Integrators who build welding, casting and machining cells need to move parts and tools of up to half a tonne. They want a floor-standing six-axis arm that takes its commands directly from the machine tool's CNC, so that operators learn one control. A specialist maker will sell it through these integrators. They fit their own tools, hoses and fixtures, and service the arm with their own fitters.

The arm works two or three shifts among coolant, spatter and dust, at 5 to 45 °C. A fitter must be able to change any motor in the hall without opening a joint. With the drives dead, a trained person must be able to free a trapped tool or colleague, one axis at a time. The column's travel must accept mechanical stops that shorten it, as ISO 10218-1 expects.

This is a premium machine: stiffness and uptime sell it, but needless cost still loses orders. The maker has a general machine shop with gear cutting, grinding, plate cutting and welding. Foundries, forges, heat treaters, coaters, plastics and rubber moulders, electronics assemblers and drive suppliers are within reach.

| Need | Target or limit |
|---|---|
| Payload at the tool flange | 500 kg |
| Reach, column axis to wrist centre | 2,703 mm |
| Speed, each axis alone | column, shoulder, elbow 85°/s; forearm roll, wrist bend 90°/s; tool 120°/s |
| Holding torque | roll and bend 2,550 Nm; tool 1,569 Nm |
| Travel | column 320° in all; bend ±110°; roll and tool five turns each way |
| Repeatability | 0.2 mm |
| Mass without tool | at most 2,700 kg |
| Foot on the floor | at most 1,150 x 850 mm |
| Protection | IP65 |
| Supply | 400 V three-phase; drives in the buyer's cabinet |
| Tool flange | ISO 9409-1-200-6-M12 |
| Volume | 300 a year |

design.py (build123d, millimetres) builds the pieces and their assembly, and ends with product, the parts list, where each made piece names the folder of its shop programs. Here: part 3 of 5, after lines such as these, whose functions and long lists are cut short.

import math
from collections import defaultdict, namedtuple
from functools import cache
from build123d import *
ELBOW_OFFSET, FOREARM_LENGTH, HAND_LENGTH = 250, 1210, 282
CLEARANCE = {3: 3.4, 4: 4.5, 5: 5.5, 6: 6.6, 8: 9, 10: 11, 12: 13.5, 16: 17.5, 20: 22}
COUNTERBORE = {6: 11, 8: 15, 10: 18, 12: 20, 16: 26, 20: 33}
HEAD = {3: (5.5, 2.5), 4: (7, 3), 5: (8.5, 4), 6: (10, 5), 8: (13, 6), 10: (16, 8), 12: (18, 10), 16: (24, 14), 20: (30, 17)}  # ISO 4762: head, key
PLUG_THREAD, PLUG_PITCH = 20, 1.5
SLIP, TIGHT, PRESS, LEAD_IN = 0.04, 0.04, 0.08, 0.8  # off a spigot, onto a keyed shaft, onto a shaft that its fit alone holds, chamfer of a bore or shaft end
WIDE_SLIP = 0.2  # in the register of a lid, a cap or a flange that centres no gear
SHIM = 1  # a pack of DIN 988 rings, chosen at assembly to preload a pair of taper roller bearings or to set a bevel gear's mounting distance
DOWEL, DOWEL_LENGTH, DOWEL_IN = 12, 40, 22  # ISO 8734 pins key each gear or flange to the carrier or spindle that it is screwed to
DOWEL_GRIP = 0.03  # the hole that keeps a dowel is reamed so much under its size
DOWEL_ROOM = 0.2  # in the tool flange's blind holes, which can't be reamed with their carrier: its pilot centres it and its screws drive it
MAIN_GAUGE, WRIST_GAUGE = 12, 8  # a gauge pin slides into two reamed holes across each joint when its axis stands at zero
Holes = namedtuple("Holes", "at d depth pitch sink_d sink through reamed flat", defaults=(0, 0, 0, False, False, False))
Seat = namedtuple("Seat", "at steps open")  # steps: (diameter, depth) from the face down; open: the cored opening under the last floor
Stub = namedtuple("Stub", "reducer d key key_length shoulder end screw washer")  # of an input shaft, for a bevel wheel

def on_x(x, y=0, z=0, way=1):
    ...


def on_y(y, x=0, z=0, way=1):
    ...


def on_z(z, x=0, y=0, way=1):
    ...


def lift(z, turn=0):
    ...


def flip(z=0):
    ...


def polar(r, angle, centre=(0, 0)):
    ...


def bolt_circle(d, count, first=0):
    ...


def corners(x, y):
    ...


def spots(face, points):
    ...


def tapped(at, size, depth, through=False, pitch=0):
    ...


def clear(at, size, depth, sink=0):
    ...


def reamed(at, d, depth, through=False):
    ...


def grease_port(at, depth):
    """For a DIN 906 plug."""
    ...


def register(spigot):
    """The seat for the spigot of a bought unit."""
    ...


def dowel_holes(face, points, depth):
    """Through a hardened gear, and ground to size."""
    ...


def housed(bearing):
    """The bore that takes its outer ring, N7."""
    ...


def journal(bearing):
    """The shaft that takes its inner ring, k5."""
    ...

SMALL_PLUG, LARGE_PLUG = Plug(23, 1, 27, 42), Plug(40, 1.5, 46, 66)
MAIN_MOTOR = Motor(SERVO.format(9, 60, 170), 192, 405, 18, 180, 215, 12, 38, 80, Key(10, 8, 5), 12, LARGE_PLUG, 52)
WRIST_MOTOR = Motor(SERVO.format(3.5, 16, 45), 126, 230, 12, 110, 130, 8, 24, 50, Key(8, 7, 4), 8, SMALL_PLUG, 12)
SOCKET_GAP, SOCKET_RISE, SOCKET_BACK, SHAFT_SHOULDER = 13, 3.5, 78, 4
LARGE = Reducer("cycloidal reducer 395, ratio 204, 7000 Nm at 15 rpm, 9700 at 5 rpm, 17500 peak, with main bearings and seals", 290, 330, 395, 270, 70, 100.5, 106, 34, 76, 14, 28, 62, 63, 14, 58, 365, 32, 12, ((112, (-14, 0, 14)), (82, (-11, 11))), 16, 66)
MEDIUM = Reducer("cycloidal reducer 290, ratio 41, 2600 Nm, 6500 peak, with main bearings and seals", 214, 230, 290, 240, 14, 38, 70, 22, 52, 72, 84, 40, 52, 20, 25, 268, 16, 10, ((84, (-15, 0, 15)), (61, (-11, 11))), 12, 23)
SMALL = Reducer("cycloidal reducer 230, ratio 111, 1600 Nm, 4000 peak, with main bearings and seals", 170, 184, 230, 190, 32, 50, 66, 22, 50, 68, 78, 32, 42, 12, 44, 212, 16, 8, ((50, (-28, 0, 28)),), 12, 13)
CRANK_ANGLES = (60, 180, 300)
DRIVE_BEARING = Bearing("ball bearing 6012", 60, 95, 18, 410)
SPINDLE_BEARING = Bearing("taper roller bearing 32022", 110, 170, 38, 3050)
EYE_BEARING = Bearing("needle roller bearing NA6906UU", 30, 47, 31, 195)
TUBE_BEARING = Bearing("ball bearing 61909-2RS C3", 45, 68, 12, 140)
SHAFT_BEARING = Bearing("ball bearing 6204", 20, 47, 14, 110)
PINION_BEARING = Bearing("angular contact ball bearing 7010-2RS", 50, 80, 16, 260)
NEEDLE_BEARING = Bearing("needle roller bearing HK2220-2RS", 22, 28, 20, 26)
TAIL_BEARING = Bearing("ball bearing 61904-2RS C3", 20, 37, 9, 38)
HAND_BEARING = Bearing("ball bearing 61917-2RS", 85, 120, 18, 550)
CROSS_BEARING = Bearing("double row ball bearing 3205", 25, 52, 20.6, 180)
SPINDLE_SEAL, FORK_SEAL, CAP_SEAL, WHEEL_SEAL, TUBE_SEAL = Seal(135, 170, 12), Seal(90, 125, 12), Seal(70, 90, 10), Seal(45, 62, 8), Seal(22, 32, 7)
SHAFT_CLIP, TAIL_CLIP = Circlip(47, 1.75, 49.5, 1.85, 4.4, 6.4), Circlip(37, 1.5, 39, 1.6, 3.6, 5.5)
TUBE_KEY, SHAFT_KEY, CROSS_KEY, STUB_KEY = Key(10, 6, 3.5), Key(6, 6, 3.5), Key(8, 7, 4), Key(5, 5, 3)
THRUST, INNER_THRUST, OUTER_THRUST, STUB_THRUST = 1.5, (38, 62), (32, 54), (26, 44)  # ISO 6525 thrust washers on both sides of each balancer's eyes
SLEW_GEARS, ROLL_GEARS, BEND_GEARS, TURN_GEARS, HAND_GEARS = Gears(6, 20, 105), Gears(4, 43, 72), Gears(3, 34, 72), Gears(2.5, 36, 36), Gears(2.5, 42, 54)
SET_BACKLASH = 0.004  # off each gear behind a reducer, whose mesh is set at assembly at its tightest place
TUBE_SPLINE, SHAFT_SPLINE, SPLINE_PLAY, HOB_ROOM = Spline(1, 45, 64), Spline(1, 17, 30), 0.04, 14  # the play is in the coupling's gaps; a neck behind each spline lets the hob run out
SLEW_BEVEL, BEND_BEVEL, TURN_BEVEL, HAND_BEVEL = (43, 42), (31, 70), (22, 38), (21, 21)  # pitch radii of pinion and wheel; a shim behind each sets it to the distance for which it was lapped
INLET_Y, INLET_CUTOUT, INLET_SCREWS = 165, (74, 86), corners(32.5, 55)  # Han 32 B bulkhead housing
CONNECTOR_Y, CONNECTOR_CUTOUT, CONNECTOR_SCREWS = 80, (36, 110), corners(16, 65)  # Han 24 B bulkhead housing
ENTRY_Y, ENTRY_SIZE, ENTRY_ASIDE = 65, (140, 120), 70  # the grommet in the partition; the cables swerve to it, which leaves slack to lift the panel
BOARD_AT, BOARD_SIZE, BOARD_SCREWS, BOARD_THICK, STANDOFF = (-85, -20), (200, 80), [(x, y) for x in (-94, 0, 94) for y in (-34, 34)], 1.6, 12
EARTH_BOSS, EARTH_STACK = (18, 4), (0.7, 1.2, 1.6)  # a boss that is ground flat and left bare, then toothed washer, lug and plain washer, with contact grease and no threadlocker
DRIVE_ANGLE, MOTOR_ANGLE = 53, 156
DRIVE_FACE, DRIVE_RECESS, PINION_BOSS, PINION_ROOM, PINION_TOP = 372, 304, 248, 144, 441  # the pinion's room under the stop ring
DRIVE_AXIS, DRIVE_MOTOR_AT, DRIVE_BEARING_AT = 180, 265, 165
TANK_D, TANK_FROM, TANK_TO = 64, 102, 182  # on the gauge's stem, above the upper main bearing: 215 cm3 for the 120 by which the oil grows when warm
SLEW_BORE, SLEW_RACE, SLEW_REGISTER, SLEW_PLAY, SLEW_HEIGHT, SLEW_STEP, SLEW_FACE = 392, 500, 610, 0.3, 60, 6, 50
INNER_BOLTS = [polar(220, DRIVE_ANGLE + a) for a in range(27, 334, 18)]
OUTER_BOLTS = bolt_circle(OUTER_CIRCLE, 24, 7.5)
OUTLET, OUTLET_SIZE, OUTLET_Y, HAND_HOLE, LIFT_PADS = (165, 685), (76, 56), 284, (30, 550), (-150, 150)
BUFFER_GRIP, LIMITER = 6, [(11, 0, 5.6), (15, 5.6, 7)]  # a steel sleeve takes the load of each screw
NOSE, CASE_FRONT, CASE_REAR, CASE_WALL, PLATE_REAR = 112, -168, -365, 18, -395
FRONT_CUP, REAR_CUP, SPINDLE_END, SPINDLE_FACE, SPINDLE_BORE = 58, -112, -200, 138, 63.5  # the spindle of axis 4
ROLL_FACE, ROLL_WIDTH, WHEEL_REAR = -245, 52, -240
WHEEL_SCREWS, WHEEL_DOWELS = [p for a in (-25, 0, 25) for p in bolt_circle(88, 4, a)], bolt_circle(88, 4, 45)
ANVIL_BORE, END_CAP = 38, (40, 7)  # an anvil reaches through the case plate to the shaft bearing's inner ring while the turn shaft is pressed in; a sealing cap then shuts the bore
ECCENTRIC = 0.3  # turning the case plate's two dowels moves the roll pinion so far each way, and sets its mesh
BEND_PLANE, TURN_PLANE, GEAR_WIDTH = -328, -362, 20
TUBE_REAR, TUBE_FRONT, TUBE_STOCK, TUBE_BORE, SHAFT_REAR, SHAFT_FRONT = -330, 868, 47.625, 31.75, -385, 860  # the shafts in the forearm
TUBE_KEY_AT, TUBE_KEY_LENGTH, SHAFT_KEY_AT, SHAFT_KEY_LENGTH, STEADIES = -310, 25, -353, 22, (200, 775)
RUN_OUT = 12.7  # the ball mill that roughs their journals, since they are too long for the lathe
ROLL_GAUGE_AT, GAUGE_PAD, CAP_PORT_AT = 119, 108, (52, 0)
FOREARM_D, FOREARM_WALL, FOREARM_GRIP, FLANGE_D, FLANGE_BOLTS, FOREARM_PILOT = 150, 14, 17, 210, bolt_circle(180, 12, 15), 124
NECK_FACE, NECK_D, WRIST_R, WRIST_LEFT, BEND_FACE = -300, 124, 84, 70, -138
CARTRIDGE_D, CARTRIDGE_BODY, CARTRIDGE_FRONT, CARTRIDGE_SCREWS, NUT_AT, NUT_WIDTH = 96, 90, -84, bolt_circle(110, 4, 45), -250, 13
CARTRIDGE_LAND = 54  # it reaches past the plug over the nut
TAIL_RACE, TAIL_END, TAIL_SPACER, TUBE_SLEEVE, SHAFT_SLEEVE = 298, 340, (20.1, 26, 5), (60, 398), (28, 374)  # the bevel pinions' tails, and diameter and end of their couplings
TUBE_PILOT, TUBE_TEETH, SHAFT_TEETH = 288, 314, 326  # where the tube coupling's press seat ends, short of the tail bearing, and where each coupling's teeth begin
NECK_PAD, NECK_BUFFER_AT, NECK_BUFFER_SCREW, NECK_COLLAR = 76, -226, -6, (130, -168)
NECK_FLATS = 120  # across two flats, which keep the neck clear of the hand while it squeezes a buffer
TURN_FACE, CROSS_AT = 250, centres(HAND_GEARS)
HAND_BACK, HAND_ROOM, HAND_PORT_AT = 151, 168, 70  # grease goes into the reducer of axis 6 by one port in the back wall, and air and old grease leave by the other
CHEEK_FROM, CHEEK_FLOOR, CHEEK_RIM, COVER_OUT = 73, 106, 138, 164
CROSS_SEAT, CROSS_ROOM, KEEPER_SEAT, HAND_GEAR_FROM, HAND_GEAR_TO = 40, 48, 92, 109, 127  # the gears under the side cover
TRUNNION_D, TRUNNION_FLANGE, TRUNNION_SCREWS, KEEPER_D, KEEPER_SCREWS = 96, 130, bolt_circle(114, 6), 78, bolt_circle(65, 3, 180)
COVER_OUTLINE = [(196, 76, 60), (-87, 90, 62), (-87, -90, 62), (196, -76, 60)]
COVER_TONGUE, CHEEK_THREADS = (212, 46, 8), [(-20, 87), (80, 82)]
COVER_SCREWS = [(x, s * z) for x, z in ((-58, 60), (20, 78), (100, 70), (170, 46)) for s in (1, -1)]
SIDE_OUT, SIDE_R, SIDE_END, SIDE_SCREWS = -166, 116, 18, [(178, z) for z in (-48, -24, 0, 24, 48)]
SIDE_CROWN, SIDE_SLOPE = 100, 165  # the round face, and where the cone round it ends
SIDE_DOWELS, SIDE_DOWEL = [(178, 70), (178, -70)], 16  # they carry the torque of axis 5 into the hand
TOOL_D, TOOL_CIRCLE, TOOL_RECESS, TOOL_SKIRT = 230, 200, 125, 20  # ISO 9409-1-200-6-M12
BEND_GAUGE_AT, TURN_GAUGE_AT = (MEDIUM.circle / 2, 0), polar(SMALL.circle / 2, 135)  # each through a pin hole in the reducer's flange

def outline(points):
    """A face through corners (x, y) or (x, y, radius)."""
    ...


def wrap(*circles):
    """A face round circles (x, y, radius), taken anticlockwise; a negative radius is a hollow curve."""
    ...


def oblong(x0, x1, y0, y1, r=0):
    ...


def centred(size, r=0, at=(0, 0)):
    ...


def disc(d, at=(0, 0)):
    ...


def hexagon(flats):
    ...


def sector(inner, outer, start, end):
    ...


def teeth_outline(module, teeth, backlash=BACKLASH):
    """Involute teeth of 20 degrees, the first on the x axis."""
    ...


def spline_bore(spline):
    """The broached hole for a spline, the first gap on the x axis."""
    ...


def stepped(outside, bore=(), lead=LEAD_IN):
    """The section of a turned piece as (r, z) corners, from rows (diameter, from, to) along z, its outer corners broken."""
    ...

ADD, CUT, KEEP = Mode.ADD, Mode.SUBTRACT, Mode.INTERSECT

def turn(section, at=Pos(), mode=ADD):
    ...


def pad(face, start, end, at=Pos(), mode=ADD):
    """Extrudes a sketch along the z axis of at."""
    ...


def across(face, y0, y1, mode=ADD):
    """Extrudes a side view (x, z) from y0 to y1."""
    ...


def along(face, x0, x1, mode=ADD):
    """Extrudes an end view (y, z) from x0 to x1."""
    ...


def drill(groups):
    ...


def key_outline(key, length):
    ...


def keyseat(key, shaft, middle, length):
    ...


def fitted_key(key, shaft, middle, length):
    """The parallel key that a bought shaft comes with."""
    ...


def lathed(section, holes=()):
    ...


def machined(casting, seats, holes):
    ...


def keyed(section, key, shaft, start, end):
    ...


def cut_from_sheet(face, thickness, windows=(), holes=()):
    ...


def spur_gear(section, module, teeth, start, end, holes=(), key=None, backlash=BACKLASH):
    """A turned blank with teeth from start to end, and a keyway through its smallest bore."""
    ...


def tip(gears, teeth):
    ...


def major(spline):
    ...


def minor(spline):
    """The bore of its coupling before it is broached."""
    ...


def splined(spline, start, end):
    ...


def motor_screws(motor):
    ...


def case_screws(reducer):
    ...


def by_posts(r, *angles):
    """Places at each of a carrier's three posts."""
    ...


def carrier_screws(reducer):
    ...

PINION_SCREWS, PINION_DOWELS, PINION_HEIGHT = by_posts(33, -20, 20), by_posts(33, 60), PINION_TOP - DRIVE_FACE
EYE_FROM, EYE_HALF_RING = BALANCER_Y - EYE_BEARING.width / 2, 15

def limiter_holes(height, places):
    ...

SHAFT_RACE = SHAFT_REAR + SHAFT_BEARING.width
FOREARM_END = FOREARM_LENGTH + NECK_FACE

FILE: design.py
@cache
def forearm_casting():
    r, room, flange = FOREARM_D / 2, FOREARM_D / 2 - FOREARM_WALL, FLANGE_D / 2
    with BuildPart() as forearm:
        turn([(room - 3, SPINDLE_FACE), (flange, SPINDLE_FACE), (flange, SPINDLE_FACE + 24, 4), (r + 2, SPINDLE_FACE + 46, 50), (r, 260), (r, FOREARM_END - 52, 20), (flange - 3, FOREARM_END - 34, 5),
              (flange - 3, FOREARM_END), (room - 3, FOREARM_END), (room - 3, FOREARM_END - 50), (room, FOREARM_END - 70), (room, 220), (room - 3, 200)])
        pad(oblong(r, ROLL_GAUGE_AT + 13, -12, 12, 8), SPINDLE_FACE + 3, SPINDLE_FACE + 24)
        for x, y in FLANGE_BOLTS:
            pad(oblong(0, flange, -COUNTERBORE[16] / 2, COUNTERBORE[16] / 2), 0, 60, Pos(x, y) * lift(SPINDLE_FACE + FOREARM_GRIP, math.degrees(math.atan2(y, x))), CUT)
    return forearm.part


FOREARM_SEATS = [Seat(flip(SPINDLE_FACE), [(FOREARM_PILOT, 8)], 116), Seat(on_z(FOREARM_END), [(FOREARM_PILOT, 24)], 116)]
FOREARM_HOLES = [clear(spots(on_z(SPINDLE_FACE + 90), FLANGE_BOLTS), 16, 90, 90 - FOREARM_GRIP), tapped(spots(on_z(FOREARM_END), FLANGE_BOLTS), 12, 30),
                 reamed([on_z(SPINDLE_FACE + 3, ROLL_GAUGE_AT, way=-1)], WRIST_GAUGE, 21, True)]


def make_forearm():
    return machined(forearm_casting(), FOREARM_SEATS, FOREARM_HOLES)


WHEEL_FRONT, HUB_FRONT = WHEEL_REAR + 44, REAR_CUP - SPINDLE_BEARING.width - SHIM
TUBE_BEARING_SEAT = TUBE_BEARING.outside - 0.01  # K6, which leaves the thin bearing its clearance
ROLL_WHEEL = stepped([(tip(ROLL_GEARS, ROLL_GEARS.wheel), WHEEL_REAR, WHEEL_FRONT), (132, WHEEL_FRONT, HUB_FRONT)],
                     [(WHEEL_SEAL.outside, WHEEL_REAR, SPINDLE_END - TUBE_BEARING.width), (TUBE_BEARING_SEAT, SPINDLE_END - TUBE_BEARING.width, SPINDLE_END), (SPINDLE_BEARING.bore, SPINDLE_END, HUB_FRONT)])
ROLL_WHEEL_HOLES = [clear(spots(flip(WHEEL_REAR), WHEEL_SCREWS), 12, SPINDLE_END - WHEEL_REAR), dowel_holes(flip(WHEEL_REAR), WHEEL_DOWELS, SPINDLE_END - WHEEL_REAR)]
ROLL_PINION = stepped([(SMALL.bore - SLIP, -6, 0), (tip(ROLL_GEARS, ROLL_GEARS.pinion), 0, ROLL_WIDTH)])
SMALL_DOWELS = by_posts(63, 14)
ROLL_PINION_HOLES = [clear(spots(on_z(ROLL_WIDTH), carrier_screws(SMALL)), 12, ROLL_WIDTH), dowel_holes(on_z(ROLL_WIDTH), SMALL_DOWELS, ROLL_WIDTH)]
MOTOR_SHOULDER, TUBE_D, SHAFT_D = PLATE_REAR + SHAFT_SHOULDER, journal(TUBE_BEARING), journal(SHAFT_BEARING)
BEND_PINION = stepped([(40, MOTOR_SHOULDER, BEND_PLANE - 1), (tip(BEND_GEARS, BEND_GEARS.pinion), BEND_PLANE - 1, BEND_PLANE + GEAR_WIDTH + 1)], [(WRIST_MOTOR.shaft, MOTOR_SHOULDER, BEND_PLANE + GEAR_WIDTH + 1)])
BEND_WHEEL = stepped([(tip(BEND_GEARS, BEND_GEARS.wheel), BEND_PLANE, BEND_PLANE + GEAR_WIDTH), (64, BEND_PLANE + GEAR_WIDTH, BEND_PLANE + 38)], [(TUBE_D - TIGHT, BEND_PLANE, BEND_PLANE + 38)])
TURN_PINION = stepped([(40, MOTOR_SHOULDER, TURN_PLANE), (tip(TURN_GEARS, TURN_GEARS.pinion), TURN_PLANE, TURN_PLANE + GEAR_WIDTH)], [(WRIST_MOTOR.shaft, MOTOR_SHOULDER, TURN_PLANE + GEAR_WIDTH)])
TURN_HUB = SHAFT_RACE, TUBE_REAR - 6
TURN_WHEEL = stepped([(34, TURN_HUB[0], TURN_PLANE), (tip(TURN_GEARS, TURN_GEARS.wheel), TURN_PLANE, TURN_PLANE + GEAR_WIDTH), (36, TURN_PLANE + GEAR_WIDTH, TURN_HUB[1])], [(SHAFT_D - TIGHT, *TURN_HUB)])


def make_roll_wheel():
    return spur_gear(ROLL_WHEEL, ROLL_GEARS.module, ROLL_GEARS.wheel, WHEEL_REAR, WHEEL_FRONT, ROLL_WHEEL_HOLES, backlash=SET_BACKLASH)


def make_roll_pinion():
    return spur_gear(ROLL_PINION, ROLL_GEARS.module, ROLL_GEARS.pinion, 0, ROLL_WIDTH, ROLL_PINION_HOLES, backlash=SET_BACKLASH)


def make_bend_pinion():
    return spur_gear(BEND_PINION, BEND_GEARS.module, BEND_GEARS.pinion, BEND_PLANE - 1, BEND_PLANE + GEAR_WIDTH + 1, key=WRIST_MOTOR.key)


def make_bend_wheel():
    return spur_gear(BEND_WHEEL, BEND_GEARS.module, BEND_GEARS.wheel, BEND_PLANE, BEND_PLANE + GEAR_WIDTH, key=TUBE_KEY)


def make_turn_pinion():
    return spur_gear(TURN_PINION, TURN_GEARS.module, TURN_GEARS.pinion, TURN_PLANE, TURN_PLANE + GEAR_WIDTH, key=WRIST_MOTOR.key)


def make_turn_wheel():
    return spur_gear(TURN_WHEEL, TURN_GEARS.module, TURN_GEARS.wheel, TURN_PLANE, TURN_PLANE + GEAR_WIDTH, key=SHAFT_KEY)


def splined_end(spline, end):
    """Rows for the neck and for the blank of the teeth."""
    start = end - spline.length
    return [(spline.module * (spline.teeth - 3), start - HOB_ROOM, start), (major(spline), start, end)]


# The splined front ends slide in the couplings of the wrist, packed with molybdenum paste, so that the shafts' lengths and warmth don't reach its bevel gears
# Each ends 2 mm short of its pinion's tail, which stops it from sliding forward out of its spur pair
TUBE_TAIL, SHAFT_BODY = 48.02, NEEDLE_BEARING.bore
TUBE_JOURNALS = [(TUBE_D, TUBE_REAR, SPINDLE_END), *splined_end(TUBE_SPLINE, TUBE_FRONT)]
SHAFT_JOURNALS = [(SHAFT_D, SHAFT_REAR, TURN_HUB[1]), *splined_end(SHAFT_SPLINE, SHAFT_FRONT)]
TUBE_SEAL_SEAT = (TUBE_SEAL.outside, TUBE_REAR, TUBE_REAR + TUBE_SEAL.width)


def drive_shaft(journals, body, hole, spline, key, middle, length):
    rear, neck, teeth = journals
    with BuildPart() as shaft:
        turn(stepped([rear, (body, rear[2], neck[1]), neck, teeth], hole, 0))
        for d, z in ((rear[0], rear[2]), (neck[0], neck[1]), (neck[0], neck[2])):
            revolve(Plane.XZ * disc(RUN_OUT, ((round(d + 0.3, 1) + RUN_OUT) / 2, z)), Axis.Z, mode=CUT)
        keyseat(key, rear[0], middle, length)
        splined(spline, *teeth[1:])
    return shaft.part


def make_bend_tube():
    return drive_shaft(TUBE_JOURNALS, TUBE_STOCK, [TUBE_SEAL_SEAT, (TUBE_BORE, TUBE_SEAL_SEAT[2], TUBE_FRONT)], TUBE_SPLINE, TUBE_KEY, TUBE_KEY_AT, TUBE_KEY_LENGTH)


def make_turn_shaft():
    return drive_shaft(SHAFT_JOURNALS, SHAFT_BODY, [], SHAFT_SPLINE, SHAFT_KEY, SHAFT_KEY_AT, SHAFT_KEY_LENGTH)


STEADY_BUSH = stepped([(TUBE_BORE - 0.2, 0, 30)], [(housed(NEEDLE_BEARING), 0, NEEDLE_BEARING.width), (25, NEEDLE_BEARING.width, 30)], 0.4)


@cache
def make_steady_bush():
    """Glued into the tube; its sealed needle bearing keeps the long inner shaft from whirling."""
    return lathed(STEADY_BUSH)


# ================================================================ wrist and hand
BEND_SEAT = BEND_FACE + MEDIUM.flange_to


@cache
def wrist_body_casting():
    neck, flange, drum, (collar, collar_at) = NECK_D / 2, FLANGE_D / 2, MEDIUM.flange / 2, NECK_COLLAR
    pad_front = NECK_BUFFER_AT + 23
    with BuildPart() as wrist:
        turn([(0, NECK_FACE), (flange, NECK_FACE), (flange, NECK_FACE + 22, 5), (neck + 3, NECK_FACE + 52, 50), (neck, collar_at - 3), (collar / 2, collar_at), (collar / 2, -30), (0, -30)], on_x(0))
        for side in (1, -1):
            pad(oblong(pad_front, 0, -neck, neck), side * NECK_FLATS / 2, side * NECK_PAD, mode=CUT)
        turn([(0, BEND_SEAT), (drum, BEND_SEAT), (drum, -64, 14), (108, -38, 14), (WRIST_R, -38), (WRIST_R, WRIST_LEFT, 8), (0, WRIST_LEFT)], on_y(0))
        across(oblong(NECK_BUFFER_AT - 32, pad_front, -NECK_PAD, NECK_PAD, 4), -24, 24)
        turn([(0, BEND_SEAT), (98, BEND_SEAT), (98, -52), (73, -52), (73, 40, 10), (54, 44), (54, WRIST_LEFT), (0, WRIST_LEFT)], on_y(0), CUT)
        along(disc(93), NECK_FACE, 0, CUT)
    return wrist.part


WRIST_BODY_SEATS = [
    Seat(on_x(NECK_FACE, way=-1), [(CARTRIDGE_D, CARTRIDGE_LAND + 2)], 93), Seat(on_y(BEND_SEAT, way=-1), [(register(MEDIUM.body), 34)], 196), Seat(on_y(WRIST_LEFT), [(housed(HAND_BEARING), HAND_BEARING.width)], 108)]
WRIST_PORTS = [grease_port(on_z(side * WRIST_R, 0, 10, side), 12) for side in (1, -1)]
WRIST_BODY_HOLES = [
    clear(spots(on_x(NECK_FACE + 60), FLANGE_BOLTS), 12, 60, 42), tapped(spots(on_x(NECK_FACE, way=-1), CARTRIDGE_SCREWS), 8, 20),
    tapped(spots(on_y(BEND_SEAT, way=-1), case_screws(MEDIUM)), 10, 28), *(tapped([on_z(side * NECK_PAD, NECK_BUFFER_AT + NECK_BUFFER_SCREW, 0, side)], 8, 20) for side in (1, -1)),
    reamed([on_y(BEND_SEAT, *BEND_GAUGE_AT, -1)], WRIST_GAUGE, 16), *WRIST_PORTS]


def make_wrist_body():
    return machined(wrist_body_casting(), WRIST_BODY_SEATS, WRIST_BODY_HOLES)


@cache
def make_neck_buffer():
    """Of 90 Shore A; the flange of the hand's reducer meets its slope."""
    with BuildPart() as block:
        across(outline([(-26, 0), (22, 0), (21, 13), (5, 36, 4), (-24, 36, 4)]), -21, 21)
        drill([limiter_holes(36, [(NECK_BUFFER_SCREW, 0)])])
    return block.part


FRONT_RACE, REAR_RACE = CARTRIDGE_FRONT - PINION_BEARING.width, NUT_AT + PINION_BEARING.width
CARTRIDGE = stepped([(FOREARM_PILOT - WIDE_SLIP, NECK_FACE - 12, NECK_FACE), (CARTRIDGE_D - SLIP, NECK_FACE, NECK_FACE + CARTRIDGE_LAND), (CARTRIDGE_BODY, NECK_FACE + CARTRIDGE_LAND, CARTRIDGE_FRONT)],
                    [(82, NECK_FACE - 12, NUT_AT - 4), (housed(PINION_BEARING), NUT_AT - 4, REAR_RACE), (73, REAR_RACE, FRONT_RACE), (housed(PINION_BEARING), FRONT_RACE, CARTRIDGE_FRONT)])
NUT_KEY_HOLE = grease_port(on_x(CARTRIDGE_D / 2, 0, NUT_AT - NUT_WIDTH / 2), 7.5)  # for the key that locks the nut; its plug keeps the grease out of the forearm
CARTRIDGE_HOLES = [clear(spots(flip(NECK_FACE - 12), CARTRIDGE_SCREWS), 8, 12), NUT_KEY_HOLE]
SPACER_TUBE, SPACER_GAP = (57.15, 50.8), FRONT_RACE - REAR_RACE
PINION_TAIL = NUT_WIDTH - NUT_AT + 2
TUBE_COUPLING = stepped([(TUBE_SLEEVE[0], PINION_TAIL, TUBE_SLEEVE[1])], [(TUBE_TAIL - TIGHT, PINION_TAIL, TUBE_TEETH), (minor(TUBE_SPLINE), TUBE_TEETH, TUBE_SLEEVE[1])])
SPACER_AT = TAIL_RACE + TAIL_BEARING.width
SHAFT_COUPLING = stepped([(SHAFT_SLEEVE[0], SPACER_AT + TAIL_SPACER[2], SHAFT_SLEEVE[1])], [(SHAFT_D - TIGHT, SPACER_AT + TAIL_SPACER[2], SHAFT_TEETH), (minor(SHAFT_SPLINE), SHAFT_TEETH, SHAFT_SLEEVE[1])])


def make_pinion_cartridge():
    return lathed(CARTRIDGE, CARTRIDGE_HOLES)


def make_bearing_spacer():
    """Ground to the length that preloads the bevel pinion's bearings when the nut is tight."""
    return cut_from_sheet(disc(SPACER_TUBE[0]), SPACER_GAP, [disc(SPACER_TUBE[1])])


def coupling(section, spline, start, end):
    """Pressed onto a pinion's pilot; its teeth take the pinion's spline and the shaft's."""
    with BuildPart() as sleeve:
        turn(section)
        pad(spline_bore(spline), start, end, mode=CUT)
    return sleeve.part


def make_tube_coupling():
    return coupling(TUBE_COUPLING, TUBE_SPLINE, TUBE_TEETH, TUBE_SLEEVE[1])


def make_shaft_coupling():
    return coupling(SHAFT_COUPLING, SHAFT_SPLINE, SHAFT_TEETH, SHAFT_SLEEVE[1])


TURN_SEAT, SIDE_IN = TURN_FACE - SMALL.flange_to, BEND_FACE + 3


@cache
def hand_housing_casting():
    with BuildPart() as hand:
        turn([(0, HAND_BACK), (94, HAND_BACK, 6), (106, 166, 10), (SMALL.flange / 2, 178), (SMALL.flange / 2, TURN_SEAT), (0, TURN_SEAT)], on_x(0))
        across(outline(COVER_OUTLINE), CHEEK_FROM, CHEEK_RIM)
        across(wrap((CROSS_AT, 0, 33), (152, 0, 40)), -34, CHEEK_FROM + 2)
        across(oblong(152, 198, -88, 88, 10), SIDE_IN, -55)
        across(wrap((0, 0, 73), (CROSS_AT, 0, 58)), CHEEK_FLOOR, CHEEK_RIM, CUT)
        across(disc(TRUNNION_D - 6), CHEEK_FROM, CHEEK_FLOOR, CUT)
        across(disc(CROSS_ROOM, (CROSS_AT, 0)), -8, CHEEK_FLOOR, CUT)
        turn([(0, CROSS_AT), (25, CROSS_AT), (25, HAND_ROOM), (82, HAND_ROOM, 4), (82, TURN_SEAT), (0, TURN_SEAT)], on_x(0), CUT)
    return hand.part


KEEPER_DEPTH = CHEEK_FLOOR - KEEPER_SEAT
HAND_HOUSING_SEATS = [
    Seat(on_x(TURN_SEAT), [(register(SMALL.body), 18)], 164), Seat(on_y(CHEEK_FLOOR), [(TRUNNION_FLANGE + 2, KEEPER_DEPTH), (TRUNNION_D, CHEEK_FLOOR - CHEEK_FROM)], TRUNNION_D),
    Seat(on_y(CHEEK_FLOOR, CROSS_AT), [(KEEPER_D + 2, KEEPER_DEPTH), (housed(CROSS_BEARING), CHEEK_FLOOR - CROSS_SEAT)], CROSS_ROOM)]
HAND_PORTS = [grease_port(on_x(HAND_BACK, 0, side * HAND_PORT_AT, -1), HAND_ROOM - HAND_BACK) for side in (1, -1)]
HAND_HOUSING_HOLES = [
    tapped(spots(on_x(TURN_SEAT), case_screws(SMALL)), 8, 22), tapped(spots(on_y(KEEPER_SEAT), TRUNNION_SCREWS), 8, KEEPER_SEAT - CHEEK_FROM, True),
    tapped(spots(on_y(KEEPER_SEAT, CROSS_AT), KEEPER_SCREWS), 6, 14), tapped(spots(on_y(CHEEK_RIM), COVER_SCREWS), 6, 16), tapped(spots(on_y(SIDE_IN, way=-1), SIDE_SCREWS), 12, 22),
    reamed(spots(on_y(SIDE_IN, way=-1), SIDE_DOWELS), SIDE_DOWEL - DOWEL_GRIP, DOWEL_IN + 1), reamed([on_x(TURN_SEAT, *TURN_GAUGE_AT)], WRIST_GAUGE, 14), tapped([on_z(z, x, CHEEK_FLOOR) for x, z in CHEEK_THREADS], 8, 12), *HAND_PORTS]


def make_hand_housing():
    return machined(hand_housing_casting(), HAND_HOUSING_SEATS, HAND_HOUSING_HOLES)


@cache
def side_plate_casting():
    thick = SIDE_IN - SIDE_OUT
    with BuildPart() as plate:
        pad(wrap((0, 0, SIDE_R), (182, -70, 18), (182, 70, 18)), 0, thick)
        chamfer(plate.edges().group_by(Axis.Z)[-1], 13)
        turn([(SIDE_CROWN, thick), (SIDE_SLOPE, SIDE_END), (2 * SIDE_R, SIDE_END), (2 * SIDE_R, thick)], mode=CUT)
    return plate.part


SIDE_PLATE_SEATS = [Seat(flip(0), [(register(MEDIUM.carrier), 3)], 0)]
SIDE_PLATE_HOLES = [clear(spots(lift(SIDE_IN - SIDE_OUT, 180), carrier_screws(MEDIUM)), 12, SIDE_IN - SIDE_OUT, 12), clear(spots(on_z(SIDE_END), SIDE_SCREWS), 12, SIDE_END, 6),
                    reamed(spots(flip(0), SIDE_DOWELS), SIDE_DOWEL, SIDE_END, True), reamed([flip(0) * Pos(*BEND_GAUGE_AT)], WRIST_GAUGE, 26, True)]


def make_side_plate():
    return machined(side_plate_casting(), SIDE_PLATE_SEATS, SIDE_PLATE_HOLES)


@cache
def gear_cover_casting():
    thick = COVER_OUT - CHEEK_RIM
    with BuildPart() as cover:
        pad(outline(COVER_OUTLINE), 0, thick)
        chamfer(cover.edges().group_by(Axis.Z)[-1], 18)
        x, r, height = COVER_TONGUE
        pad(wrap((x - 32, 0, r + 8), (x, 0, r)), 0, height)
        across(outline([(x - 40, 0), (x + r - 4, 0), (x + r - 4, height), (x - 40, thick - 4)]), -4, 4)
        pad(wrap((0, 0, 64), (CROSS_AT, 0, 48)), 0, thick - 8, mode=CUT)
    return cover.part


COVER_PORT = grease_port(on_z(COVER_OUT - CHEEK_RIM, CROSS_AT / 2), 8)
GEAR_COVER_HOLES = [clear(spots(on_z(COVER_OUT - CHEEK_RIM), COVER_SCREWS), 6, COVER_OUT - CHEEK_RIM, 20), COVER_PORT]


def make_gear_cover():
    return machined(gear_cover_casting(), [], GEAR_COVER_HOLES)


CROSS_TOP = CROSS_SEAT + CROSS_BEARING.width
TRUNNION = stepped([(62, CROSS_SEAT - 5, WRIST_LEFT - HAND_BEARING.width), (journal(HAND_BEARING), WRIST_LEFT - HAND_BEARING.width, WRIST_LEFT), (TRUNNION_D - SLIP, WRIST_LEFT, KEEPER_SEAT), (TRUNNION_FLANGE, KEEPER_SEAT, KEEPER_SEAT + 8)],
                   [(45, CROSS_SEAT - 5, CROSS_SEAT), (housed(CROSS_BEARING), CROSS_SEAT, KEEPER_SEAT), (KEEPER_D + 2, KEEPER_SEAT, KEEPER_SEAT + 8)])
TRUNNION_HOLES = [clear(spots(on_z(KEEPER_SEAT + 8), TRUNNION_SCREWS), 8, 8), tapped(spots(on_z(KEEPER_SEAT), KEEPER_SCREWS), 6, 14)]
KEEPER = stepped([(CROSS_BEARING.outside - 0.1, CROSS_TOP, KEEPER_SEAT), (KEEPER_D, KEEPER_SEAT, KEEPER_SEAT + 8)], [(46, CROSS_TOP, KEEPER_SEAT + 8)])
KEEPER_HOLES = [clear(spots(on_z(KEEPER_SEAT + 8), KEEPER_SCREWS), 6, 8)]
HAND_WHEEL, HAND_PINION = (stepped([(36, CROSS_TOP, CROSS_TOP + 1.5), (43, CROSS_TOP + 1.5, HAND_GEAR_FROM), (tip(HAND_GEARS, teeth), HAND_GEAR_FROM, HAND_GEAR_TO)], [(CROSS_BEARING.bore, CROSS_TOP, HAND_GEAR_TO - 6), (38, HAND_GEAR_TO - 6, HAND_GEAR_TO)])
                           for teeth in (HAND_GEARS.wheel, HAND_GEARS.pinion))


def make_trunnion():
    return lathed(TRUNNION, TRUNNION_HOLES)


@cache
def make_bearing_keeper():
    return lathed(KEEPER, KEEPER_HOLES)


def make_hand_wheel():
    return spur_gear(HAND_WHEEL, HAND_GEARS.module, HAND_GEARS.wheel, HAND_GEAR_FROM, HAND_GEAR_TO, key=CROSS_KEY)


def make_hand_pinion():
    return spur_gear(HAND_PINION, HAND_GEARS.module, HAND_GEARS.pinion, HAND_GEAR_FROM, HAND_GEAR_TO, key=CROSS_KEY)


TOOL_THICK = HAND_LENGTH - TURN_FACE
TOOL_FLANGE = stepped([(TOOL_D, -TOOL_SKIRT, TOOL_THICK)], [(SMALL.spigot + 4, -TOOL_SKIRT, -6), (register(SMALL.carrier), -6, 0), (0, 0, TOOL_THICK - 8), (TOOL_RECESS, TOOL_THICK - 8, TOOL_THICK)])
TOOL_FLANGE_HOLES = [
    clear(spots(on_z(TOOL_THICK - 8), carrier_screws(SMALL)), 12, TOOL_THICK - 8, 13), tapped(spots(on_z(TOOL_THICK), bolt_circle(TOOL_CIRCLE, 6, 30)), 12, 26), reamed([on_z(TOOL_THICK, TOOL_CIRCLE / 2)], 12, 16),
    reamed([at * flip() for at in spots(Pos(), SMALL_DOWELS)], DOWEL + DOWEL_ROOM, DOWEL_LENGTH - DOWEL_IN + 1), reamed([on_z(-TOOL_SKIRT, *TURN_GAUGE_AT, -1)], WRIST_GAUGE, TOOL_THICK + TOOL_SKIRT, True)]


def make_tool_flange():
    with BuildPart() as flange:
        turn(TOOL_FLANGE)
        drill(TOOL_FLANGE_HOLES)
    return flange.part


# ================================================================ standard parts
@cache
def make_cap_screw(size, length):
    head, key = HEAD[size]
    with BuildPart() as screw:
        turn([(0, -length), (size / 2 - 0.4, -length), (size / 2, 0.4 - length), (size / 2, 0), (head / 2, 0), (head / 2, 0.9 * size), (head / 2 - 0.1 * size, size), (0, size)])
        pad(hexagon(key), 0.45 * size, size, mode=CUT)
    return screw.part


@cache
def make_dowel(d, length):
    return lathed(stepped([(d, 0, length)]))


@cache
def make_stud(size, length):
    return lathed(stepped([(size, -length, 0)]))


@cache
def make_washer(bore, outside, thickness):
    return cut_from_sheet(disc(outside), thickness, [disc(bore)])


def make_thrust_washer(bore, outside):
    return make_washer(bore + 0.2, outside - 0.1, THRUST)


@cache
def make_key(key, length):
    return cut_from_sheet(key_outline(key._replace(width=key.width - SLIP), length - SLIP), key.height)


@cache
def make_stub_key():
    with BuildPart() as key:
        with BuildSketch():
            SlotOverall(BEND_STUB.key_length, BEND_STUB.key.width)
        extrude(amount=BEND_STUB.key.height)
        chamfer(key.faces().sort_by(Axis.Z)[0].edges() + key.faces().sort_by(Axis.Z)[-1].edges(), 0.3)
    return key.part


@cache
def make_oil_plug():
    with BuildPart() as plug:
        turn(stepped([(PLUG_THREAD, -14, 0), (25, 0, 4)]))
        pad(hexagon(10), -3.5, 4, mode=CUT)
    return plug.part


@cache
def make_grease_plug():
    with BuildPart() as plug:
        turn(stepped([(10, -8, 0)], lead=0.5))
        pad(hexagon(5), -4, 0, mode=CUT)
    return plug.part


@cache
def make_set_screw():
    with BuildPart() as screw:
        turn(stepped([(10, -16, 0)], lead=0.6))
        pad(hexagon(5), -6, 0, mode=CUT)
    return screw.part


@cache
def make_limiter():
    return lathed(stepped(LIMITER, [(8.4, 0, LIMITER[1][2])], 0))


@cache
def make_grease_nipple():
    with BuildPart() as nipple:
        turn([(0, -5.5), (4.5, -5.5), (5, -5), (5, 0), (3, 3), (2.45, 4.4), (2.45, 5.8), (3.25, 6.8), (3.25, 7.9), (1.6, 10.5), (0, 10.5)])
        pad(hexagon(11), 0, 3)
    return nipple.part


def make_mesh_nut():
    return cut_from_sheet(hexagon(16), 8.4, [disc(10)])


@cache
def make_case_dowel():
    """Turns in its holes until the mesh is set; retaining compound then keeps it."""
    r = (10 - SLIP) / 2
    with BuildPart() as dowel:
        turn([(0, 0), (r, 0), (r, 17), (r - 1, 18), (0, 18)])
        turn([(0, -22), (r - 1, -22), (r, -21), (r, 0), (0, 0)], Pos(0, ECCENTRIC))
        pad(centred((1.6, 12)), -22, -19, mode=CUT)
    return dowel.part


def circlip(clip):
    r = clip.groove / 2
    with BuildPart() as ring:
        pad(sector(r - clip.rim, r, 12, 348), 0, clip.thick)
        for side in (1, -1):
            pad(sector(r - clip.lug, r - 1, 20 * side - 8, 20 * side + 8), 0, clip.thick)
            pad(disc(2.5, polar(r - 0.6 * clip.lug, 20 * side)), 0, clip.thick, mode=CUT)
    return ring.part


def make_shaft_circlip():
    return circlip(SHAFT_CLIP)


def make_tail_circlip():
    return circlip(TAIL_CLIP)


def make_shim(bore, outside):
    return make_washer(bore + 0.1, outside - 0.1, SHIM)


def make_oil_gauge():
    with BuildPart() as gauge:
        turn(stepped([(16, -14, 0), (38, 0, 52), (14, 52, TANK_FROM), (TANK_D, TANK_FROM, TANK_TO), (24, TANK_TO, TANK_TO + 10)],
                     [(8, -14, TANK_FROM + 2), (TANK_D - 4, TANK_FROM + 2, TANK_TO - 2), (0, TANK_TO - 2, TANK_TO + 10)]))
        pad(hexagon(36), 0, 14)
    return gauge.part


def make_lock_nut():
    with BuildPart() as nut:
        turn([(25, 0), (30.5, 0), (35, 2.6), (35, NUT_WIDTH), (25, NUT_WIDTH)])
        for a in range(0, 360, 90):
            pad(oblong(32.5, 36, -3, 3), 0, NUT_WIDTH, lift(0, a), CUT)
    return nut.part


@cache
def make_seal(seal):
    lip, rim, w, wall = seal.shaft / 2, seal.outside / 2, seal.width, min(2, (seal.outside - seal.shaft) / 8)
    return lathed([(lip + 0.75 * wall, 0), (rim, 0, 0.8), (rim, w), (rim - wall, w), (rim - wall, 2.5), (lip + 1.75 * wall, 2.5), (lip + 1.75 * wall, 0.8 * w), (lip, 0.8 * w), (lip, 0.6 * w), (lip + 0.75 * wall, 0.35 * w)])

def make_end_cap():
    rim, w = END_CAP[0] / 2, END_CAP[1]
    return lathed([(0, 0), (rim, 0, 0.8), (rim, w - 1), (rim - 0.4, w), (rim - 2, w), (rim - 2, 2), (0, 2)])


def race(bearing):
    """The radius on which the balls or rollers run, and half their thickness."""
    return (bearing.bore + bearing.outside) / 4, min(0.14 * (bearing.outside - bearing.bore), 0.33 * bearing.width)


def rolling(bearing, play):
    (mid, r), w = race(bearing), bearing.width
    return Plane.XZ * (disc(2 * (r + play), (mid, w / 2)) if "ball" in bearing.name else centred((2 * (r + play), 0.76 * w + 2 * play), at=(mid, w / 2)))


@cache
def make_outer_ring(bearing):
    """It stands on z = 0; that of a taper roller bearing on its back."""
    (mid, r), rim, w = race(bearing), bearing.outside / 2, bearing.width
    inset = w / 2 - EYE_HALF_RING if bearing is EYE_BEARING else 0
    with BuildPart() as ring:
        if "taper" in bearing.name:
            turn([(mid + 0.5 * r, 0), (rim, 0, 1), (rim, 0.78 * w), (mid + 0.5 * r + 0.195 * w, 0.78 * w)])
        else:
            turn([(mid + 0.5 * r, inset), (rim, inset, 0.6), (rim, w - inset, 0.6), (mid + 0.5 * r, w - inset)])
            revolve(rolling(bearing, 0.03), Axis.Z, mode=CUT)
    return ring.part


@cache
def make_inner_ring(bearing):
    (mid, r), hole, w = race(bearing), bearing.bore / 2, bearing.width
    with BuildPart() as ring:
        if "taper" in bearing.name:
            cup = mid + 0.5 * r - 0.03
            turn([(hole, 0.06 * w), (mid - r, 0.06 * w), (cup + 0.04 * w, 0.16 * w), (cup + 0.19 * w, 0.76 * w), (mid, 0.84 * w), (mid, w), (hole, w, 1)])
        else:
            turn([(hole, 0, 0.6), (mid - 0.5 * r, 0), (mid - 0.5 * r, w), (hole, w, 0.6)])
            revolve(rolling(bearing, 0), Axis.Z)
    return ring.part


# ================================================================ connectors and buttons
def bulkhead_connector(flange, cutout, screws, size):
    width, length = cutout
    with BuildPart() as housing:
        pad(centred(flange, 4), 0, 4)
        pad(centred((flange[0], length + 8), 6), 4, 28)
        pad(centred((width - 2, length - 2), 3), -16, 0)
        pad(centred((width - 1, length), 3), 14, 28, mode=CUT)
        for side in (-1, 1):
            pad(centred((flange[0] + 10, 22), 3, (0, side * (length / 2 - 17))), 10, 13)
        drill([clear(spots(on_z(4), screws), size, 4)])
    return housing.part


def make_power_inlet():
    return bulkhead_connector((90, 124), INLET_CUTOUT, INLET_SCREWS, 5)


def make_signal_connector():
    return bulkhead_connector((43, 140), CONNECTOR_CUTOUT, CONNECTOR_SCREWS, 4)


@cache
def make_button():
    with BuildPart() as button:
        turn([(0, -26), (7, -26), (7, -15), (8, -15), (8, 0), (9, 0), (9, 1.2), (8.2, 2), (6, 2), (6, 2.3), (0, 2.3)])
        for at in corners(4, 2.5):
            pad(centred((0.5, 2.8), at=at), -33, -26)
    return button.part


def make_key_switch():
    with BuildPart() as switch:
        add(make_button())
        across(outline([(-4, 2), (4, 2), (4, 10), (11, 16, 3), (11, 30, 6), (-11, 30, 6), (-11, 16, 3), (-4, 10)]), -1, 1)
    return switch.part


@cache
def make_button_nut():
    return cut_from_sheet(hexagon(18), 3, [disc(16)])


@cache
def make_standoff():
    return cut_from_sheet(hexagon(5.5), STANDOFF, [disc(3)])


POWER_D, SIGNAL_D = {LARGE_PLUG: 18, SMALL_PLUG: 12}, 9  # cores of 6 and 1.5 square mm, each with the brake's pair
OUTLET_HOLES = [((-14, 0), POWER_D[LARGE_PLUG]), ((14, 0), SIGNAL_D)]
ARM_HOLES = {(axis, signal): ((x, 9 - 18 * signal), SIGNAL_D if signal else POWER_D[SMALL_PLUG]) for axis, x in ((5, -22), (4, 0), (6, 22)) for signal in (0, 1)}
# Where each motor's cables leave the connectors: y, and the height above the panel's middle
CORES = {(axis, signal): (CONNECTOR_Y, 63 - 18 * axis) if signal else (INLET_Y + (18 if axis < 4 else -18), 26 - 26 * ((axis - 1) % 3)) for axis in range(1, 7) for signal in (0, 1)}
ENTRY_HOLES = {(axis, signal): ((y - ENTRY_ASIDE - ENTRY_Y, z), SIGNAL_D if signal else POWER_D[LARGE_PLUG if axis < 4 else SMALL_PLUG]) for (axis, signal), (y, z) in CORES.items()}
GROMMET = 30


def grommet(size, holes):
    return cut_from_sheet(centred(size, 10), GROMMET, [disc(d + 0.5, at) for at, d in holes])


@cache
def make_outlet_grommet():
    return grommet(OUTLET_SIZE, OUTLET_HOLES)


@cache
def make_arm_grommet():
    return grommet(OUTLET_SIZE, ARM_HOLES.values())


def make_box_grommet():
    return grommet(ENTRY_SIZE, ENTRY_HOLES.values())


def make_earth_lug():
    return cut_from_sheet(wrap((0, 0, 7), (0, -20, 4)), EARTH_STACK[1], [disc(6.4)])


@cache
def make_motor_plug(plug):
    """It screws onto its socket at z = 0, and its cable leaves at the top."""
    ring, gland = plug.length / 3, plug.length - 10
    return lathed(stepped([(plug.d, -8, ring), (plug.d - 3, ring, gland), (round(0.74 * plug.d), gland, plug.length)], [(plug.thread, -8, 0), (0, 0, plug.length)]))


# ================================================================ servo motors: the flange's face at z = 0, the shaft below it
def motor_outline(motor, inset=0):
    half, screw = motor.side / 2 - inset, motor.circle / 8 ** 0.5 - HEAD[motor.screw][0] / 2 - inset / 2
    corner = [(half, screw - 14, 3), (screw + 6, screw - 8, 8), (screw - 8, screw + 6, 8), (screw - 14, half, 3)]
    return outline([(*polar(math.hypot(x, y), math.degrees(math.atan2(y, x)) + a), r) for a in range(0, 360, 90) for x, y, r in corner])


def motor_rooms(motor):
    """Along the motor: the ends of the windings, the rear wall, the brake's end and the lid; then the radii of bore, rotor and bearings."""
    rear = round(0.6 * motor.length)
    return [motor.flange + 12, rear, rear + 16, round(0.8 * motor.length), motor.length - 22], [round(k * motor.side) for k in (0.36, 0.22, 0.22)]


def sockets(motor):
    """Power and signal, on the side -y, their mouths toward the flange."""
    return [(plug, on_z(motor.length - SOCKET_BACK, side * (SOCKET_GAP + plug.d) / 2, -(motor.side + plug.d) / 2 - SOCKET_RISE, -1)) for plug, side in ((motor.plug, -1), (SMALL_PLUG, 1))]


@cache
def make_motor_case(motor):
    (front, rear, wall, _, lid), (room, _, seat) = motor_rooms(motor)
    shaft = motor.shaft / 2 + 4
    with BuildPart() as case:
        pad(centred((motor.side, motor.side), 10), 0, motor.flange)
        pad(disc(motor.spigot - SLIP), -3.5, 0)
        pad(motor_outline(motor), motor.flange, motor.length)
        pad(outline(bolt_circle(0.83 * motor.side, 8, 22.5)), lid + 6, motor.length, mode=CUT)
        pad(centred((motor.side, motor.side)) - motor_outline(motor, 1), lid, lid + 1.2, mode=CUT)
        if motor.plug is LARGE_PLUG:
            lid_screws = Holes(spots(on_z(motor.length), bolt_circle(0.87 * motor.side, 4, 45)), 9, 4)
            drill([lid_screws, Holes([on_x(side * motor.side / 2, y, motor.length - SOCKET_BACK, side) for side in (1, -1) for y in (-36, 36)], 8, 12)])
        turn([(0, -3.5), (shaft, -3.5), (shaft, front - 14), (seat, front - 14), (seat, front), (room, front), (room, rear), (seat, rear), (seat, wall), (room, wall), (room, lid), (0, lid)], mode=CUT)
        for plug, at in sockets(motor):
            pad(centred((plug.d + 1, plug.d + 2 * SOCKET_RISE), 6), -13 - plug.d, -12, at)
            pad(disc(plug.thread), -12, 0, at)
        drill([clear(spots(on_z(motor.flange), motor_screws(motor)), motor.screw, motor.flange)])
    return case.part


@cache
def make_stator(motor):
    (front, rear, *_), (room, rotor, _) = motor_rooms(motor)
    return lathed(stepped([(2 * room - 12, front + 3, front + 22), (2 * room, front + 22, rear - 22), (2 * room - 12, rear - 22, rear - 3)],
                          [(2 * rotor + 12, front + 3, front + 22), (2 * rotor + 1, front + 22, rear - 22), (2 * rotor + 12, rear - 22, rear - 3)]))


@cache
def make_rotor(motor):
    (front, rear, _, _, lid), (_, r, _) = motor_rooms(motor)
    neck = motor.shaft + 7
    with BuildPart() as rotor:
        turn(stepped([(motor.shaft, -motor.reach, -SHAFT_SHOULDER), (neck, -SHAFT_SHOULDER, front + 0.05), (neck + 10, front + 0.05, front + 22), (2 * r, front + 22, rear - 22),
                      (neck + 10, rear - 22, rear - 0.05), (neck, rear - 0.05, lid - 4)]))
        fitted_key(motor.key, motor.shaft, -motor.reach / 2 - 2, motor.reach - 18)
        drill([tapped([flip(-motor.reach)], motor.end_screw, 36)])
    return rotor.part


@cache
def make_motor_bearing(motor):
    return lathed(stepped([(2 * motor_rooms(motor)[1][2], 0, 14)], [(motor.shaft + 7.05, 0, 14)]))


@cache
def make_brake(motor):
    (_, _, wall, brake, _), (room, *_) = motor_rooms(motor)
    return lathed(stepped([(2 * room - 8, wall, brake)], [(motor.shaft + 7.5, wall, brake)]))


@cache
def make_encoder(motor):
    (*_, brake, lid), _ = motor_rooms(motor)
    return lathed(stepped([(motor.shaft + 36, brake + 3, lid)], [(motor.shaft + 7.5, brake + 3, lid - 3), (0, lid - 3, lid)]))


def motor_bearings(motor):
    (front, rear, *_), _ = motor_rooms(motor)
    return [lift(front - 14), lift(rear)]


# ================================================================ cycloidal reducers: the output's face at z = 0, the input above it
LIP = 8


def reduction(reducer):
    return 1 + (reducer.cranks - reducer.sun) / reducer.sun * reducer.pins


def carrier_journal(reducer):
    return round(0.86 * reducer.carrier)


def pin_ring(reducer):
    """The radius on which the pins lie, and their own."""
    return reducer.carrier / 2 - 4, round(reducer.carrier / 70, 1)


def crank_spots(reducer):
    return [polar(reducer.cranks, a) for a in CRANK_ANGLES]


def posts(reducer, play=0):
    """The three posts of the carrier, which pass through windows in the discs."""
    inner, outer = reducer.rows[-1][0] - reducer.out_screw - play, reducer.rows[0][0] + reducer.out_screw * 0.75 + play
    return [sector(inner, min(outer, carrier_journal(reducer) / 2 - 1 + play), a - 24 - play / 2, a + 24 + play / 2) for a in (0, 120, 240)]


@cache
def make_reducer_case(reducer):
    r, (ring, pin) = reducer, pin_ring(reducer)
    with BuildPart() as case:
        turn(stepped([(r.spigot - SLIP, LIP, r.flange_from), (r.flange, r.flange_from, r.flange_to), (r.body - SLIP, r.flange_to, r.length)],
                     [(r.carrier, LIP, r.discs_from), (2 * ring, r.discs_from, r.discs_to), (r.carrier, r.discs_to, r.length - LIP), (carrier_journal(r) + 2, r.length - LIP, r.length)]))
        extrude([lift(r.discs_from + 1) * disc(2 * pin, p) for p in bolt_circle(2 * ring, r.pins)], r.discs_to - r.discs_from - 2, dir=(0, 0, 1))
        drill([clear(spots(on_z(r.flange_to), case_screws(r)), r.screw, r.flange_to - r.flange_from)])
        if r is not LARGE:
            x, y = BEND_GAUGE_AT if r is MEDIUM else TURN_GAUGE_AT
            pad(disc(WRIST_GAUGE + 1, (x, -y)), r.flange_from, r.flange_to, mode=CUT)
    return case.part


def carrier_holes(reducer):
    if reducer is LARGE:
        return [clear(spots(on_z(reducer.length - 6), carrier_screws(reducer)), reducer.out_screw, reducer.length - 6)]
    screws, dowels = (PINION_SCREWS, PINION_DOWELS) if reducer is MEDIUM else ([], SMALL_DOWELS)
    return [tapped(spots(flip(0), carrier_screws(reducer) + screws), reducer.out_screw, reducer.discs_from + 1), reamed(spots(flip(0), dowels), DOWEL, DOWEL_IN + 1)]


@cache
def make_carrier(reducer):
    r, back = reducer, reducer.length - 6
    with BuildPart() as carrier:
        turn(stepped([(r.carrier - SLIP, 0, LIP - 0.5), (carrier_journal(r), LIP - 0.5, r.discs_from + 2)], [(r.bore, 0, r.discs_from + 2)]))
        turn(stepped([(carrier_journal(r), r.discs_to - 2, back)], [(r.bore, r.discs_to - 2, back)]))
        for post in posts(r):
            pad(post, r.discs_from + 2, r.discs_to - 2)
        for p in crank_spots(r):
            pad(disc(r.bore / 2, p), LIP, back, mode=CUT)
            pad(disc(2 * (r.cranks - r.sun) + 3, p), r.gears_from - 1, r.gears_to + 1, mode=CUT)
        drill(carrier_holes(r))
    return carrier.part


@cache
def make_main_bearing(reducer):
    """One of the two angular contact bearings, which run on the carrier itself."""
    width = min(reducer.discs_from - LIP - 1, reducer.length - LIP - reducer.discs_to)
    return lathed(stepped([(reducer.carrier, 0, width)], [(carrier_journal(reducer) + 0.05, 0, width)]))


def main_bearings(reducer):
    return [flip(reducer.discs_from), lift(reducer.discs_to)]


def disc_thickness(reducer):
    return (reducer.discs_to - reducer.discs_from) / 2 - 2.5


@cache
def make_cycloidal_disc(reducer):
    """One lobe fewer than the case has pins; it stands midway in its wobble"""
    (ring, pin), step = pin_ring(reducer), 360 / (reducer.pins - 1)
    crest = ring - pin - 0.3
    lobes = [Edge.make_three_point_arc(*(polar(crest - pin * depth, step * (k + t)) for t, depth in arc))
             for k in range(reducer.pins - 1) for arc in (((0, 0.5), (0.25, 0), (0.5, 0.5)), ((0.5, 0.5), (0.75, 1), (1, 0.5)))]
    return cut_from_sheet(Face(Wire(lobes)), disc_thickness(reducer), [disc(reducer.bore + 10), *posts(reducer, 2), *(disc(0.65 * reducer.bore, p) for p in crank_spots(reducer))])


def cycloidal_discs(reducer):
    return [lift(reducer.discs_from + 2.25), lift(reducer.discs_to - 2.25 - disc_thickness(reducer))]


@cache
def make_eccentric_shaft(reducer):
    """With the spur gear that the input gear drives."""
    r = reducer
    with BuildPart() as shaft:
        pad(disc(r.bore / 2 - 0.05), LIP + 0.1, max(r.length - 6, r.gears_to))
        pad(disc(0.65 * r.bore - 0.05), r.discs_from + 2.1, r.discs_to - 2.1)
        pad(disc(2 * (r.cranks - r.sun) - 0.4), r.gears_from, r.gears_to)
    return shaft.part


@cache
def make_sleeve_gear(reducer, motor, motor_at):
    """The input gear of a reducer that a motor drives directly, from motor_at."""
    end, shoulder = motor_at - motor.reach, motor_at - SHAFT_SHOULDER
    section = stepped([(2 * reducer.sun, reducer.gears_from, end - 12), (motor.shaft + 15, end - 12, shoulder)], [(CLEARANCE[motor.end_screw], reducer.gears_from, end - 1), (motor.shaft, end - 1, shoulder)])
    return keyed(section, motor.key, motor.shaft, end - 1, shoulder)


TOE, END_GAP = 0.75, 0.75  # a bevel gear's teeth end at this share of its cone; a stub ends so far inside its wheel, which its screw and washer clamp against the shim
SLEW_APEX, BEND_APEX, HAND_APEX = DRIVE_FACE - DRIVE_AXIS, -BEND_FACE, TURN_FACE - CROSS_AT  # from the output of each reducer
BEND_STUB = Stub(MEDIUM, 25, CROSS_KEY, 32, 88, 125, 10, (10.5, 34, 4))
SLEW_STUB = BEND_STUB._replace(end=SLEW_APEX - TOE * SLEW_BEVEL[0] - END_GAP)
HAND_STUB = Stub(SMALL, 16, STUB_KEY, 18, 92, HAND_APEX - TOE * HAND_BEVEL[0] - END_GAP, 6, (6.4, 22, 2.5))


def stub_thread(stub):
    return [tapped([on_z(stub.end)], stub.screw, 3 * stub.screw)]


def input_shaft(stub, vented=False):
    """The input gear of a reducer that a bevel wheel drives."""
    r, between = stub.reducer, (stub.reducer.discs_from + stub.reducer.discs_to) / 2
    rows = [(r.bore - 0.05, LIP + 2, r.discs_from + 2.05), (r.bore + 8, r.discs_from + 2.05, r.discs_to - 2.05), (r.bore - 0.05, r.discs_to - 2.05, r.gears_from - 2),
            (2 * r.sun - 0.2, r.gears_from - 2, stub.shoulder), (stub.d, stub.shoulder, stub.end)]
    with BuildPart() as shaft:
        turn(stepped(rows))
        keyseat(stub.key, stub.d, (stub.shoulder + stub.end) / 2, stub.key_length)
        drill(stub_thread(stub))
        if vented:
            drill([Holes([flip(LIP + 2)], 6, between - LIP + 2), Holes([on_x(r.bore / 2 + 4, 0, between)], 4, r.bore + 8, through=True)])
    return shaft.part


def make_long_input_shaft():
    """It reaches under the teeth of the slew bevel wheel; its bores let the air out of the reducer."""
    return input_shaft(SLEW_STUB, vented=True)


def make_medium_input_shaft():
    return input_shaft(BEND_STUB)


def make_small_input_shaft():
    return input_shaft(HAND_STUB)


def slew_race(play):
    mid, half = SLEW_STEP + SLEW_FACE * 0.6, 14 + play
    return [(SLEW_RACE / 2 - half, mid), (SLEW_RACE / 2, mid - half), (SLEW_RACE / 2 + half, mid), (SLEW_RACE / 2, mid + half)]


RACE_NIPPLE = lift(SLEW_STEP + SLEW_FACE * 0.6, DRIVE_ANGLE + 180) * on_x(SLEW_BORE / 2, way=-1)
SLEW_INNER_HOLES = [tapped(spots(flip(0), [(x, -y) for x, y in INNER_BOLTS]), 16, 32), Holes([RACE_NIPPLE * lift(1)], 10, 11, 1, 14, 1), Holes([RACE_NIPPLE], 4, 42)]


def make_slewing_ring_inner():
    with BuildPart() as ring:
        turn(stepped([(SLEW_RACE - SLEW_PLAY, 0, SLEW_HEIGHT)], [(SLEW_BORE, 0, SLEW_HEIGHT)]))
        turn(slew_race(0))
        drill(SLEW_INNER_HOLES)
    return ring.part


def make_slewing_ring_outer():
    top = SLEW_STEP + SLEW_HEIGHT
    with BuildPart() as ring:
        pad(teeth_outline(SLEW_GEARS.module, SLEW_GEARS.wheel, SET_BACKLASH), SLEW_STEP, SLEW_STEP + SLEW_FACE)
        pad(disc(SLEW_REGISTER - SLEW_PLAY), SLEW_STEP + SLEW_FACE, top)
        pad(disc(SLEW_RACE + 2), 0, top, mode=CUT)
        turn(slew_race(0.04), mode=CUT)
        drill([clear(spots(flip(SLEW_STEP), OUTER_BOLTS), 16, SLEW_HEIGHT, 17)])
    return ring.part


# ================================================================ spiral bevel gears: the pitch cones' apex at z = 0, teeth not drawn
def bevel(radius, mate, shank, bore=()):
    """The section of a bevel gear, with rows (diameter, to) for its shank and (diameter, from, to) for its bore."""
    back = 0.14 * min(radius, mate) + 3
    cone = [(TOE * radius - 0.2, TOE * mate), (radius - 0.2, mate + 0.2), (radius - back * mate / (radius + mate), mate + back)]
    outside = [(d / 2, z) for (d, end), start in zip(shank, [mate + back] + [end for _, end in shank]) for z in (start, end)]
    hole = [(d / 2, z) for d, *ends in bore for z in ends] or [(0, TOE * mate), (0, shank[-1][1])]
    return cone + outside + hole[::-1]


DRIVE_SHOULDER, DRIVE_SHAFT_END, DRIVE_SCREW_AT = DRIVE_MOTOR_AT - SHAFT_SHOULDER - 1, DRIVE_MOTOR_AT - MAIN_MOTOR.reach - SHIM, 160


def make_slew_bevel_pinion():
    radius, mate = SLEW_BEVEL
    section = bevel(radius, mate, [(50, DRIVE_BEARING_AT - 8), (68, DRIVE_BEARING_AT), (journal(DRIVE_BEARING), DRIVE_SHOULDER)],
                    [(22, TOE * mate, DRIVE_SCREW_AT), (CLEARANCE[12], DRIVE_SCREW_AT, DRIVE_SHAFT_END), (MAIN_MOTOR.shaft, DRIVE_SHAFT_END, DRIVE_SHOULDER)])
    return keyed(section, MAIN_MOTOR.key, MAIN_MOTOR.shaft, DRIVE_SHAFT_END, DRIVE_SHOULDER)


def bevel_wheel(radii, stub, apex, hub, sunk=0):
    """For the input shaft of a reducer whose output lies apex away; the press holds that shaft by its end, through the carrier's bore. sunk: a ring in its face, round the hub."""
    (mate, radius), face, end = radii, apex - stub.end - END_GAP, apex - stub.shoulder - SHIM
    ring = [(100, TOE * mate, sunk), (hub - 4, sunk, face)] if sunk else []
    return keyed(bevel(radius, mate, [(hub, end)], [*ring, (stub.d - 0.75 * TIGHT, face, end)]), stub.key, stub.d, face, end)


def make_slew_bevel_wheel():
    return bevel_wheel(SLEW_BEVEL, SLEW_STUB, SLEW_APEX, 44)


def make_bend_bevel_wheel():
    """Its face is sunk to clear the teeth of the turn bevel pinion."""
    return bevel_wheel(BEND_BEVEL, BEND_STUB, BEND_APEX, 48, 26.5)


def make_hand_bevel_wheel():
    return bevel_wheel(HAND_BEVEL, HAND_STUB, HAND_APEX, 28)


NOSE_RACE = TOE * BEND_BEVEL[1]


def make_bend_bevel_pinion():
    """The tail bearing slides into an H6 seat, between a shoulder and a circlip."""
    nose, groove = NOSE_RACE + NEEDLE_BEARING.width, SPACER_AT + TAIL_CLIP.width
    shank = [(60, -CARTRIDGE_FRONT - SHIM), (journal(PINION_BEARING), -NUT_AT), (PINION_BEARING.bore, PINION_TAIL), (TUBE_TAIL, TUBE_PILOT), (major(TUBE_SPLINE), TAIL_END)]
    hole = [(housed(NEEDLE_BEARING), NOSE_RACE, nose), (25, nose, TAIL_RACE - 2), (31, TAIL_RACE - 2, TAIL_RACE), (TAIL_BEARING.outside + 0.01, TAIL_RACE, SPACER_AT), (TAIL_CLIP.groove, SPACER_AT, groove), (TAIL_CLIP.bore + 0.1, groove, TAIL_END)]
    with BuildPart() as pinion:
        turn(bevel(*BEND_BEVEL, shank, hole))
        splined(TUBE_SPLINE, TUBE_TEETH - 1, TAIL_END)
    return pinion.part
